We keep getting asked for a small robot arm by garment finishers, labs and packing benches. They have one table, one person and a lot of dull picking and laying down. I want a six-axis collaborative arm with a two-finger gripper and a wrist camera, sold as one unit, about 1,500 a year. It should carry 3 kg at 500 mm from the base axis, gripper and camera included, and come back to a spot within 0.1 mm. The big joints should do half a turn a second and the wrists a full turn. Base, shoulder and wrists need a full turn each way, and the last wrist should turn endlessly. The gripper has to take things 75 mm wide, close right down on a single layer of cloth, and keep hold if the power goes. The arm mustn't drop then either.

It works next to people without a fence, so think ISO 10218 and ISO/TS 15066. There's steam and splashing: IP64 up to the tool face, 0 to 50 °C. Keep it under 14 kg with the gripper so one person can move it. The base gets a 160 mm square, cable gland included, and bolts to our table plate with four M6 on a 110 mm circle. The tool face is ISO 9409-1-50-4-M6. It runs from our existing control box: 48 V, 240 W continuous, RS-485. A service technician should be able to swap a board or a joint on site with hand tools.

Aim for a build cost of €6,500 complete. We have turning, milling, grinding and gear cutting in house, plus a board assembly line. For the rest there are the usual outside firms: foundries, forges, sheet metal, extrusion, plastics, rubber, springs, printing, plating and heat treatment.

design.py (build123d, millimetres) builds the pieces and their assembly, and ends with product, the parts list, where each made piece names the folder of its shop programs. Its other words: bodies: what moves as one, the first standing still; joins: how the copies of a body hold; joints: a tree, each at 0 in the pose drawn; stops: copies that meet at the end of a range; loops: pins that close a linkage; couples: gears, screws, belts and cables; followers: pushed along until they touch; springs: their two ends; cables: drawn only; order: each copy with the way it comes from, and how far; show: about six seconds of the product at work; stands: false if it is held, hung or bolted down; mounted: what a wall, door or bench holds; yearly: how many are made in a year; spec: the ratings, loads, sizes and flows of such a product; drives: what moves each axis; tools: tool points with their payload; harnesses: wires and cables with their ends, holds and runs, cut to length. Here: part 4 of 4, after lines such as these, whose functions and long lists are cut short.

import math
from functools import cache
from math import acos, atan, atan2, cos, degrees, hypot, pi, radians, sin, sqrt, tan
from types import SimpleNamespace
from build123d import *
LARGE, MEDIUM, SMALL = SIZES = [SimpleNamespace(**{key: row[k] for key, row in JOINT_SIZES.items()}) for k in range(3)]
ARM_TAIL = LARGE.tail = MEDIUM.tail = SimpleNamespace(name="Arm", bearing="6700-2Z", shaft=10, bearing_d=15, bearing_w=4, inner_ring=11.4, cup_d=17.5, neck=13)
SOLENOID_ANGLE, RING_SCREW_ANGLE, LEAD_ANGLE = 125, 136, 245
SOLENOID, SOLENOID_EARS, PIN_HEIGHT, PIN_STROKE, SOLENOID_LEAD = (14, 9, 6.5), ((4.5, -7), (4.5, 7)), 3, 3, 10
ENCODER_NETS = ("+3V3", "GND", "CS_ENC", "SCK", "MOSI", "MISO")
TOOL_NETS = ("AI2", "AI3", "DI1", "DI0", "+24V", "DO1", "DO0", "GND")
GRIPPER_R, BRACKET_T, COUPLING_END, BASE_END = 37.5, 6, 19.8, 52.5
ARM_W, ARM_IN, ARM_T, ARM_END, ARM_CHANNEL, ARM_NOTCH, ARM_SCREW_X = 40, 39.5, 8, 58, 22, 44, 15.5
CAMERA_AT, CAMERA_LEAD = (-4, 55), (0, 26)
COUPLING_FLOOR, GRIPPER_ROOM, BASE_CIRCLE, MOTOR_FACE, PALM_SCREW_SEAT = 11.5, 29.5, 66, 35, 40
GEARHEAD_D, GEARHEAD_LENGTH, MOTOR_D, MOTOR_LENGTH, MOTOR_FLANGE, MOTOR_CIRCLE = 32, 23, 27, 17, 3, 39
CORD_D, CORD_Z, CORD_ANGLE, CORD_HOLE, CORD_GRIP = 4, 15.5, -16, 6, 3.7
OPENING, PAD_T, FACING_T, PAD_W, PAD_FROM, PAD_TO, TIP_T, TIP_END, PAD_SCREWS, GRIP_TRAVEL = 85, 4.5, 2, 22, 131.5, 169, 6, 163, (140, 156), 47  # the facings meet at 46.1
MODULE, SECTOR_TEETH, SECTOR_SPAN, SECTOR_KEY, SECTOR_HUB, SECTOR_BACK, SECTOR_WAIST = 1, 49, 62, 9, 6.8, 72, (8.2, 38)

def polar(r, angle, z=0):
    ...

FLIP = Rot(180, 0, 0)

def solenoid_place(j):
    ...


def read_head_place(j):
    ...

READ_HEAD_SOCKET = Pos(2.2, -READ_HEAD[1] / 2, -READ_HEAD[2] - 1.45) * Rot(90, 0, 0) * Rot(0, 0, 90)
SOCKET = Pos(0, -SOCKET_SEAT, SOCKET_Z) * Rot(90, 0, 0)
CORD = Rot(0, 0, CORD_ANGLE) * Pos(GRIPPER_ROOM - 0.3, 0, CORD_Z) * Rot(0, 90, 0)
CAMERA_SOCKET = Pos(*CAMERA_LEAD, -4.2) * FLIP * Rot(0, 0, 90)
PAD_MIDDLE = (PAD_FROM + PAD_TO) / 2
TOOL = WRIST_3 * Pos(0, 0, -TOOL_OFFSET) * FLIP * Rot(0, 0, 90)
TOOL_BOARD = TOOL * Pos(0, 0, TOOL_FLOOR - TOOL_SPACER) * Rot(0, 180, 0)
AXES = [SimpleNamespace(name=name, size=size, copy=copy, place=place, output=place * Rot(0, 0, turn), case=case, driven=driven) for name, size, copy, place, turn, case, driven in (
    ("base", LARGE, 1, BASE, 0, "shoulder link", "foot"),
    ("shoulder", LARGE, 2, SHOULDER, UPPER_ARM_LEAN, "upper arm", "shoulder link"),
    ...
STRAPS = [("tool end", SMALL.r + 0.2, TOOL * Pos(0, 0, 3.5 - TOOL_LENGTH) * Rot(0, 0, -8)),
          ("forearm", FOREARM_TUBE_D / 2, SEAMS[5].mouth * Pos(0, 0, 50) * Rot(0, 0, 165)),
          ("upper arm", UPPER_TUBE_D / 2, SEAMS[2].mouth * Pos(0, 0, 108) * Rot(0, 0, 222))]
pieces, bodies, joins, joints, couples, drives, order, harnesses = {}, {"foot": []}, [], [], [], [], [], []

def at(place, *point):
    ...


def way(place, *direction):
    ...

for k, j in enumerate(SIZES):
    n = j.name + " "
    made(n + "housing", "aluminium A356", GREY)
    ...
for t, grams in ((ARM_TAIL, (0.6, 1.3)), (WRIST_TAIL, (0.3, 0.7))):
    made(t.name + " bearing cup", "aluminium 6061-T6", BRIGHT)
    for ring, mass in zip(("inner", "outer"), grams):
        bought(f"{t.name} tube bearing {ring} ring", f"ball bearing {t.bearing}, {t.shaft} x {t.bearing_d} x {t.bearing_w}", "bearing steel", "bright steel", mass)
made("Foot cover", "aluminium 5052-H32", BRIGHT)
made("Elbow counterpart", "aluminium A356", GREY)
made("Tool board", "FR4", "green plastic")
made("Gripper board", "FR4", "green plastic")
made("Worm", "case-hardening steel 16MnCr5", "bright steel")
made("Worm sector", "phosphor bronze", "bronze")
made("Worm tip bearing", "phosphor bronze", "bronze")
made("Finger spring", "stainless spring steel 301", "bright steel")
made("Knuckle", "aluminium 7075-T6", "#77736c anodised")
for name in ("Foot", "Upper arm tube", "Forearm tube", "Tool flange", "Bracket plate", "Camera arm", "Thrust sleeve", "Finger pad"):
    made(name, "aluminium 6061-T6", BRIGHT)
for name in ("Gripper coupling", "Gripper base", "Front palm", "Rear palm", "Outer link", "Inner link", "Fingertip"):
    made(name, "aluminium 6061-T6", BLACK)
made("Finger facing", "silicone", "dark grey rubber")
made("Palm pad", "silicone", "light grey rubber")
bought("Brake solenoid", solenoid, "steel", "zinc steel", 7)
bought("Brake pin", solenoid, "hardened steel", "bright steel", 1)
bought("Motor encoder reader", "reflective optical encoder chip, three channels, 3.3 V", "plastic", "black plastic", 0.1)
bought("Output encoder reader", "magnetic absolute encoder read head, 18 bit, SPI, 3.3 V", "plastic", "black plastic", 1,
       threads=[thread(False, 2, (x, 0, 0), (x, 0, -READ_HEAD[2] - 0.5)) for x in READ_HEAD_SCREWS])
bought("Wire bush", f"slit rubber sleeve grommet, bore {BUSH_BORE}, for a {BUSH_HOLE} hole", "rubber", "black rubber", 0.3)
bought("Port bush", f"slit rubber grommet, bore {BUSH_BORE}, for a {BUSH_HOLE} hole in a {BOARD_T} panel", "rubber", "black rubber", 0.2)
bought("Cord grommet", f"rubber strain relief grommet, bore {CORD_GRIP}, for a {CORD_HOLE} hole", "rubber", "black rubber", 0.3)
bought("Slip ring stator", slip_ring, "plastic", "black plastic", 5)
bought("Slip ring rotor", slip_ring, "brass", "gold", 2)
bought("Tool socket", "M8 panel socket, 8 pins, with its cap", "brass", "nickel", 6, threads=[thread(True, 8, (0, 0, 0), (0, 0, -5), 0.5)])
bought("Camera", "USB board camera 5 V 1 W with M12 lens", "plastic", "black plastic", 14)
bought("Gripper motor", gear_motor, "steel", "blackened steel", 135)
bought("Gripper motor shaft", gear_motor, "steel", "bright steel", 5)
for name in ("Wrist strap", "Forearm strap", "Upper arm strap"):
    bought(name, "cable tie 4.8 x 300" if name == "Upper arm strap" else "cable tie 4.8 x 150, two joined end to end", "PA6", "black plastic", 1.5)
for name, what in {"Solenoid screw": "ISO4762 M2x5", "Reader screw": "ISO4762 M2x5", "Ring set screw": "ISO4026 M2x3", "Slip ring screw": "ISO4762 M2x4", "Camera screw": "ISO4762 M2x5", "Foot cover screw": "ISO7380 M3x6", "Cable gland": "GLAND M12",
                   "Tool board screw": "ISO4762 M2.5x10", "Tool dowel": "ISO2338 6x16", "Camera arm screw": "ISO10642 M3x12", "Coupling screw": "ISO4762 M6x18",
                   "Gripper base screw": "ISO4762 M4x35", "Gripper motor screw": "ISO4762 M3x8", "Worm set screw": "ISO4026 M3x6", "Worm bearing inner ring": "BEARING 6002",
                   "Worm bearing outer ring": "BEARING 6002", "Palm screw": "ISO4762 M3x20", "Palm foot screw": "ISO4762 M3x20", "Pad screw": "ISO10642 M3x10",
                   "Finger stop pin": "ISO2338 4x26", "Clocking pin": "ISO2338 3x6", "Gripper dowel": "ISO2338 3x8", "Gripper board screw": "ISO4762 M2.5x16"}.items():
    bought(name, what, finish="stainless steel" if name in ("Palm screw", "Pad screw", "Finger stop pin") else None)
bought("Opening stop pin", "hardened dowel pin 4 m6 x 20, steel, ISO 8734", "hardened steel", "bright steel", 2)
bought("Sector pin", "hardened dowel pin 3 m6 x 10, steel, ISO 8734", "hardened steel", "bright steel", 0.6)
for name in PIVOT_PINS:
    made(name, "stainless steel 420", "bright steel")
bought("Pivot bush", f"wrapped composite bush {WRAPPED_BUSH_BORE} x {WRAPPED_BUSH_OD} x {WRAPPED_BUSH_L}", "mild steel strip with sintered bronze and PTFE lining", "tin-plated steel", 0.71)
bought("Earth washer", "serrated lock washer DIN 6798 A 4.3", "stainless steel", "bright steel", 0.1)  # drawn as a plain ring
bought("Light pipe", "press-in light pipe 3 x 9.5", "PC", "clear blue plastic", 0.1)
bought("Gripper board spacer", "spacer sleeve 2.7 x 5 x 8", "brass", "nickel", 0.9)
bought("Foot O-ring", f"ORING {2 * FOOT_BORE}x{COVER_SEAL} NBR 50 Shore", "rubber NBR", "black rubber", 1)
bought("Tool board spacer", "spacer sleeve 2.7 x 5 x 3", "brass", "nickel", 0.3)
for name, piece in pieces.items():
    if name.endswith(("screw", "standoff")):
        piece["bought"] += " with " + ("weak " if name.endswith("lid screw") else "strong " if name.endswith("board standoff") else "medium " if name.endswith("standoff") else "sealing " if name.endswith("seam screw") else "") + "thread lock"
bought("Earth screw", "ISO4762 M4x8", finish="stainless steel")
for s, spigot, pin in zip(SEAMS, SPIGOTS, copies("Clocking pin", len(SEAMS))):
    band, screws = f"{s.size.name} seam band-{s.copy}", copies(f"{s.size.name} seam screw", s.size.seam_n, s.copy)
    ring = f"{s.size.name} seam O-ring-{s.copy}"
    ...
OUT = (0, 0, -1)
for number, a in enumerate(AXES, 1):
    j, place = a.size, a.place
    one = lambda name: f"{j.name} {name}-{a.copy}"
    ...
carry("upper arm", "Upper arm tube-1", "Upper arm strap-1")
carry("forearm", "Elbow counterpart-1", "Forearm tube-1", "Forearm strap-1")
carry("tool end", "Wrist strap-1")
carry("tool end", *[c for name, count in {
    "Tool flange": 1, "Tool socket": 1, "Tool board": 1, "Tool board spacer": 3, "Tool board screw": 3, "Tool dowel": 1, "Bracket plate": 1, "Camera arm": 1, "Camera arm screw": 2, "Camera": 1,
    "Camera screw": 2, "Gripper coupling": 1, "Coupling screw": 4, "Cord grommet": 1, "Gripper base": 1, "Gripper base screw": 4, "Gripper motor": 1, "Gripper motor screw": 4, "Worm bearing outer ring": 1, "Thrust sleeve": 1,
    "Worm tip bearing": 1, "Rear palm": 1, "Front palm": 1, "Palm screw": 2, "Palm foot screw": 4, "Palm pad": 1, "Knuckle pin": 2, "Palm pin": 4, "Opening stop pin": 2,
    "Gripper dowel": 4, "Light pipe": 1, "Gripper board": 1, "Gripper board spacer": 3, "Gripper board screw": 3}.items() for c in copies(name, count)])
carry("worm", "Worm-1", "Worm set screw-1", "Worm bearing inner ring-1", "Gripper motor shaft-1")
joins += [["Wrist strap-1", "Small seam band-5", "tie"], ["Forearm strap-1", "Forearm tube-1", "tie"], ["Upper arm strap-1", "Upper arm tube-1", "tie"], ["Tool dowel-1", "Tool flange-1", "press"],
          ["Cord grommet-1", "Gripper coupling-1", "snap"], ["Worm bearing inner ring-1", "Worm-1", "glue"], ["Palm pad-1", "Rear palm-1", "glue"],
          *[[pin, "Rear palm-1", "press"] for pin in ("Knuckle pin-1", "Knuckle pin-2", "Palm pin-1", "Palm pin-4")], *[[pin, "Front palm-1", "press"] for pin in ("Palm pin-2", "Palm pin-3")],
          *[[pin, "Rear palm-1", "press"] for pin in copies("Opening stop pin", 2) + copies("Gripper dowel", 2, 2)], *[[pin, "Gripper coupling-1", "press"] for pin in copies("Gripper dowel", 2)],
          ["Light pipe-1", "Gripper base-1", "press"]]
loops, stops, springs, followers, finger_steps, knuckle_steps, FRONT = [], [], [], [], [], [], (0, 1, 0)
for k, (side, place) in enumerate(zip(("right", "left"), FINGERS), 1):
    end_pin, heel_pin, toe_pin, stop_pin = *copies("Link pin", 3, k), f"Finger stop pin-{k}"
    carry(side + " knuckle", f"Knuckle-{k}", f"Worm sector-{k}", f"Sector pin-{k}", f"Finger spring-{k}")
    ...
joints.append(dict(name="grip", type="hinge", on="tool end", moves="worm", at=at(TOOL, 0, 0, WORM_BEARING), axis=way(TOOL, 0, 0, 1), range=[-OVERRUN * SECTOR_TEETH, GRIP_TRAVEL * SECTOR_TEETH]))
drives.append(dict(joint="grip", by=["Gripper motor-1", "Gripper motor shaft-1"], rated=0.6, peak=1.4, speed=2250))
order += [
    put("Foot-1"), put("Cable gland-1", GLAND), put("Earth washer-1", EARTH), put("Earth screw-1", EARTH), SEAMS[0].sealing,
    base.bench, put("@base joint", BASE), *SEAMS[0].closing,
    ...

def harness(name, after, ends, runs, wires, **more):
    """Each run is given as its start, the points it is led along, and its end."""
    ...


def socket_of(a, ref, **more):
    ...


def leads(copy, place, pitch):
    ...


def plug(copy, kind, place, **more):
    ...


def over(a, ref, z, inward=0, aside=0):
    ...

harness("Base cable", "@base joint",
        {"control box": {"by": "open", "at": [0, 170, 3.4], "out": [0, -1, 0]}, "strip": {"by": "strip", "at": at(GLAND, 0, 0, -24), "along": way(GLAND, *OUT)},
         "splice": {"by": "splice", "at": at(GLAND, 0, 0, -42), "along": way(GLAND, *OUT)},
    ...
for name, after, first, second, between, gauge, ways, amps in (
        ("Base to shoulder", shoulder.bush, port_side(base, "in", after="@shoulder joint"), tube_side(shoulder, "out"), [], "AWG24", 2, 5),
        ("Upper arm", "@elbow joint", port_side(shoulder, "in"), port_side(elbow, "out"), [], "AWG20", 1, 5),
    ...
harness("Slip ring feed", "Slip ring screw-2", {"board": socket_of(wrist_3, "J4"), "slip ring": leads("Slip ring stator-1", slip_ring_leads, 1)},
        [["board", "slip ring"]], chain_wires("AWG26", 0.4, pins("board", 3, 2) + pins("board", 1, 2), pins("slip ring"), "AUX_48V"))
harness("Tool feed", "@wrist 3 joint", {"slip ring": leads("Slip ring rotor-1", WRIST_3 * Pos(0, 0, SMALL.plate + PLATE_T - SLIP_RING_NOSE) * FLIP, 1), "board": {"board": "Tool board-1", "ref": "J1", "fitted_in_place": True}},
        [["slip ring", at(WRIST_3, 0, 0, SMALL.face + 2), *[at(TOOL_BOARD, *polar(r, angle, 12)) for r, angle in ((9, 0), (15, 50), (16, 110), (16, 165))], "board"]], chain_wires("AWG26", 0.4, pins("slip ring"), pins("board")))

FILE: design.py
harness("Tool socket", "Tool board screw-3", {"socket": leads("Tool socket-1", TOOL * SOCKET * Pos(0, 0, -5) * FLIP * Rot(0, 0, 90), 0.85), "board": {"board": "Tool board-1", "ref": "J2", "fitted_in_place": True}},
        [["socket", at(TOOL_BOARD, 0, -17, 8), at(TOOL_BOARD, 0, -11, 13), "board"]],
        [[net, f"socket.{k}", f"board.{k}", "AWG28 PTFE " + colour, 0.6 if k in (5, 8) else 0.1] for k, (net, colour) in enumerate(zip(TOOL_NETS, "white brown green yellow grey pink blue red".split()), 1)])
for a in AXES:
    j, title = a.size, a.name.capitalize()
    motor_leads, coil_leads = a.place * Rot(0, 0, LEAD_ANGLE) * Pos(j.lead_r - 0.5, 0, j.wall - 1), a.place * solenoid_place(j) * Pos(SOLENOID_LEAD, 0, SOLENOID[2])
    harness(title + " motor", f"@{a.name} board", {"motor": leads(a.windings, motor_leads, 1.4), "board": socket_of(a, "J5", fitted_in_place=True)},
            [["motor", at(a.place, *polar(j.lead_r + 1, LEAD_ANGLE, j.board + 2)), over(a, "J5", j.plate + 3, 3, 15), "board"]],
            [[phase, f"motor.{k}", f"board.{k}", f"AWG{20 if j is LARGE else 22} PTFE {colour}", j.amps] for k, (phase, colour) in enumerate(zip("UVW", ("red", "white", "black")), 1)])
    harness(title + " brake", f"@{a.name} board", {"coil": leads(a.coil, coil_leads, 1), "board": socket_of(a, "J6")},
            [["coil", at(coil_leads, 0, 0, 8), over(a, "J6", j.board + 16, 1, -15), "board"]],
            [[net, f"coil.{k}", f"board.{k}", "AWG28 PTFE blue", 0.05] for k, net in enumerate(("AUX_48V", "BRAKE"), 1)])
    harness(title + " encoder", f"@{a.name} plate", {"head": plug(a.read_head, "JST SH 6", a.place * Pos(0, 0, j.plate) * read_head_place(j) * READ_HEAD_SOCKET), "board": socket_of(a, "J7")},
            [["head", over(a, "J7", j.board + 14, 1, 6), "board"]], [[net, f"head.{k}", f"board.{k}", "AWG30 PTFE black", 0.05] for k, net in enumerate(ENCODER_NETS, 1)])
CORD_EXIT = TOOL * CORD * Pos(0, 0, GRIPPER_R - GRIPPER_ROOM + 4)
GRIPPER_CORES = (("+24V", "red", 1.5), ("GND", "black", 1.5), ("BUS_A", "white", 0.05), ("BUS_B", "green", 0.05),  # four twisted pairs; the USB data pair has its own screen
                 ("USB_5V", "orange", 0.2), ("USB_DM", "grey", 0.02), ("USB_DP", "yellow", 0.02), ("USB_0V", "brown", 0.2))
MOTOR_CORES = (("U", "red", 1.5), ("V", "white", 1.5), ("W", "black", 1.5), ("+3V3", "orange", 0.02), ("GND", "brown", 0.02), ("HALL_U", "yellow", 0.01), ("HALL_V", "green", 0.01), ("HALL_W", "blue", 0.01))
controller = lambda ref, **more: {"board": "Gripper board-1", "ref": ref, **more}
round_tool = lambda *points: [at(TOOL, *polar(*point)) for point in points]
gripper_wires = lambda cores, start, end: [[net, f"{start}.{k}", f"{end}.{k}", f"AWG{26 if amps > 1 else 28} PTFE {colour}", amps] for k, (net, colour, amps) in enumerate(cores, 1)]
harness("Gripper lead", "Cord grommet-1",
        {"lead": {"by": "open", "body": "tool end", "at": at(CORD_EXIT), "out": way(CORD_EXIT, *OUT)}, "strip": {"by": "strip", "body": "tool end", "at": at(TOOL * CORD, 0, 0, -2), "along": way(CORD_EXIT, *OUT)},
         "controller": controller("J1", fitted_in_place=True)},
        [["lead", "grommet"], ["grommet", "strip"], ["strip", *round_tool((20, -30, 19), (23, -50, 20), (26, -90, 19), (23, -135, 20), (21, -160, 14)), "controller"]],
        gripper_wires(GRIPPER_CORES, "strip", "controller"),
        holds={"grommet": {"by": "Cord grommet-1", "at": at(TOOL * CORD, 0, 0, 4), "along": way(CORD_EXIT, *OUT)}},
        cables=[{"kind": "4x2x0.08 screened twisted pair robot cable", "d": CORD_D, "from": "lead", "to": "strip",
                 "cores": [[net, str(k), str(k), colour + " 0.14 mm2" * (amps > 1), amps] for k, (net, colour, amps) in enumerate(GRIPPER_CORES, 1)]}])
harness("Gripper motor", "Gripper board screw-3",
        {"motor": leads("Gripper motor-1", TOOL * Rot(0, 0, 18) * Pos(GEARHEAD_D / 2, 0, MOTOR_FACE - GEARHEAD_LENGTH + 3) * Rot(0, 90, 0), 0.9), "board": controller("J2", fitted_in_place=True)},
        [["motor", *round_tool((22, 28, 19), (21, 48, 20), (21, 70, 14)), "board"]], gripper_wires(MOTOR_CORES, "motor", "board"))
harness("Camera", "Gripper motor screw-4", {"board": controller("J3"), "camera": plug("Camera-1", "JST SH 4", TOOL * Pos(0, 0, ARM_END) * CAMERA_SOCKET)},
        [["board", *round_tool((26, 232, 30), (26, 200, 31), (26, 160, 31), (26, 120, 31)), at(TOOL, *CAMERA_LEAD, MOTOR_FACE + 2), "camera"]], gripper_wires(GRIPPER_CORES[4:], "board", "camera"))

# Rails: 48 V from the control box by the base cable. Its electronic breaker passes 5 A without end, which every wire and plug of the chain
#   bears, and 12.5 A for a second; the controller plans its moves within that. A chopper on the arm's side of the stop contacts burns what
#   the motors feed back. On each board F1 (1 A) fuses what has thin wires: brake solenoid, 3.3 V converter (0.15 A) and slip ring.
#   The tool board makes 24 V, 0.6 A for the tool socket. 24 V, 1.5 A and USB 5 V, 0.2 A for gripper and camera come by the outer lead.
# The stop button has the drives slow the arm; within half a second it cuts the 48 V rail and the outer lead's 24 V, and ends the heartbeat on the bus.
# Earth: the base cable's PE core bonds the foot; bare spigots, their screws and the preloaded crossed roller bearings carry the bond on to the tool flange.
#   The rail's minus is earthed in the control box, so that a chafed wire trips the breaker. On each drive board C21 and R18 join the housing, at the
#   plated hole H1, to GND: the motor's common-mode current returns inside its own joint.
# Each joint: motor from the bridge Q1 to Q6 by its leads at J5; brake solenoid through Q7 and Q8 in series, by its leads at J6; motor encoder
#   U5 on the board, and the output encoder's head by its lead at J7. U1 runs the motor, holds Q7 and talks on the RS-485 bus. The monitor U6
#   reads the same encoders and currents; on a mismatch, or without the heartbeat, it opens Q8 and the bridge, whatever the rail still holds.
# Gripper: motor and Hall sensors by their leads at J2 of the gripper board (JST PHD, 2 x 4), outer lead at J1 (PH, 1 x 8), camera by its lead at J3 (SH).
# The user's lead from the gripper to the cell lies outside the arm, under the three straps. The ranges are the bare arm's: while the lead
# is strapped on so, the user sets the controller's joint limits to its slack, a quarter turn each way at one wrist at a time
wrist_strap, forearm_strap, arm_strap = [(body, place * Pos(r + CORD_D / 2, 0, 0)) for body, r, place in STRAPS]
# Between the forearm's strap and the upper arm's, 320 of lead hang in an open bight in the crook of the arm. That serves the elbow's whole range:
# folded right back, it winds the lead half a turn round its barrel and takes 295
elbow_bight = [["forearm", [66, 58, 362], [0.6, 0.1, -0.8]],
               ["upper arm", [90, 10, 323], [0.4, -0.9, -0.4]],
               ["upper arm", [120, -13, 313], [1, 0, 0]],
               ["upper arm", [143, 9, 326], [0.1, 0.8, 0.6]],
               ["upper arm", [100, 63, 354], [-0.6, 0.5, -0.6]]]
outer_lead = [["tool end", at(CORD_EXIT), way(CORD_EXIT, 0, 0, 1)],
              ["tool end", [160, -147, 352], [-0.2, 0, 1]],
              *[[wrist_strap[0], at(wrist_strap[1], 0, 0, z), way(wrist_strap[1], *OUT)] for z in (6, -6)],
              ["wrist 2 link", [148, -135, 436], [-0.1, 0.45, 1]],
              ["wrist 2 link", [104, -112, 476], [-1, 0.15, 0]],
              ["wrist 1 link", [52, -106, 428], [-0.15, 0.1, -1]],
              ["forearm", [54, -72, 389], [0, 1, -0.2]],
              *[[forearm_strap[0], at(forearm_strap[1], 0, 0, z), way(forearm_strap[1], *OUT)] for z in (8, -6)],
              *elbow_bight,
              *[[arm_strap[0], at(arm_strap[1], 0, 0, z), way(arm_strap[1], *OUT)] for z in (3, -8)],
              ["upper arm", [88, -4, 228], [0, -0.7, -0.7]],
              ["shoulder link", [88, -54, 140], [0, 0, -1]],
              ["foot", [74, -18, 88], [-0.4, 0.8, -0.6]],
              ["foot", [52, 26, 62], [-0.45, 0.9, -0.55]],
              ["foot", [32, 90, 18], [-0.1, 1, -0.5]],
              ["foot", [30, 170, CORD_D / 2], [0, 1, 0]]]

product = {
    "name": "Six-axis collaborative robot arm with two-finger gripper",
    "yearly": 1500,
    "pieces": pieces, "bodies": bodies, "joins": joins, "joints": joints, "couples": couples, "loops": loops, "stops": stops, "springs": springs, "followers": followers,
    "drives": drives, "order": order, "harnesses": harnesses,
    "cables": [{"d": CORD_D, "finish": "black rubber", "through": outer_lead}],
    "tools": [{"on": "Finger pad-1", "at": at(TOOL, 0, 0, PAD_MIDDLE), "payload_kg": 2}],  # the rated 3 kg, less gripper and camera
    "stands": False, "mounted": ["Foot-1"],
    # IP64 is the arm's, up to the tool face; the gripper is IP40 and the camera is open
    "spec": {"grams": 12000, "volts": 48, "watts": 240, "ip": 64, "celsius": [0, 50], "mates": [["Foot-1", "PCD 110"], ["Tool flange-1", "PCD 50"]]},  # arm 11 kg, gripper and camera 1 kg
    "show": [
        {"move": {"base": -35, "shoulder": 50, "elbow": -10, "wrist 1": 40, "wrist 3": 45}, "seconds": 1.5},
        {"move": {"grip": GRIP_TRAVEL * SECTOR_TEETH}, "seconds": 1},
        {"move": {"base": 0, "shoulder": 20, "elbow": -20, "wrist 1": 10, "wrist 2": 35, "wrist 3": 0}, "seconds": 1.2},
        {"move": {"base": 40, "shoulder": 55, "elbow": -18, "wrist 1": 37, "wrist 2": 0, "wrist 3": -60}, "seconds": 1.3},
        {"move": {"grip": 0}, "seconds": 1},
        {"move": {"base": 0, "shoulder": 0, "elbow": 0, "wrist 1": 0, "wrist 3": 0}, "seconds": 1.3}],
}
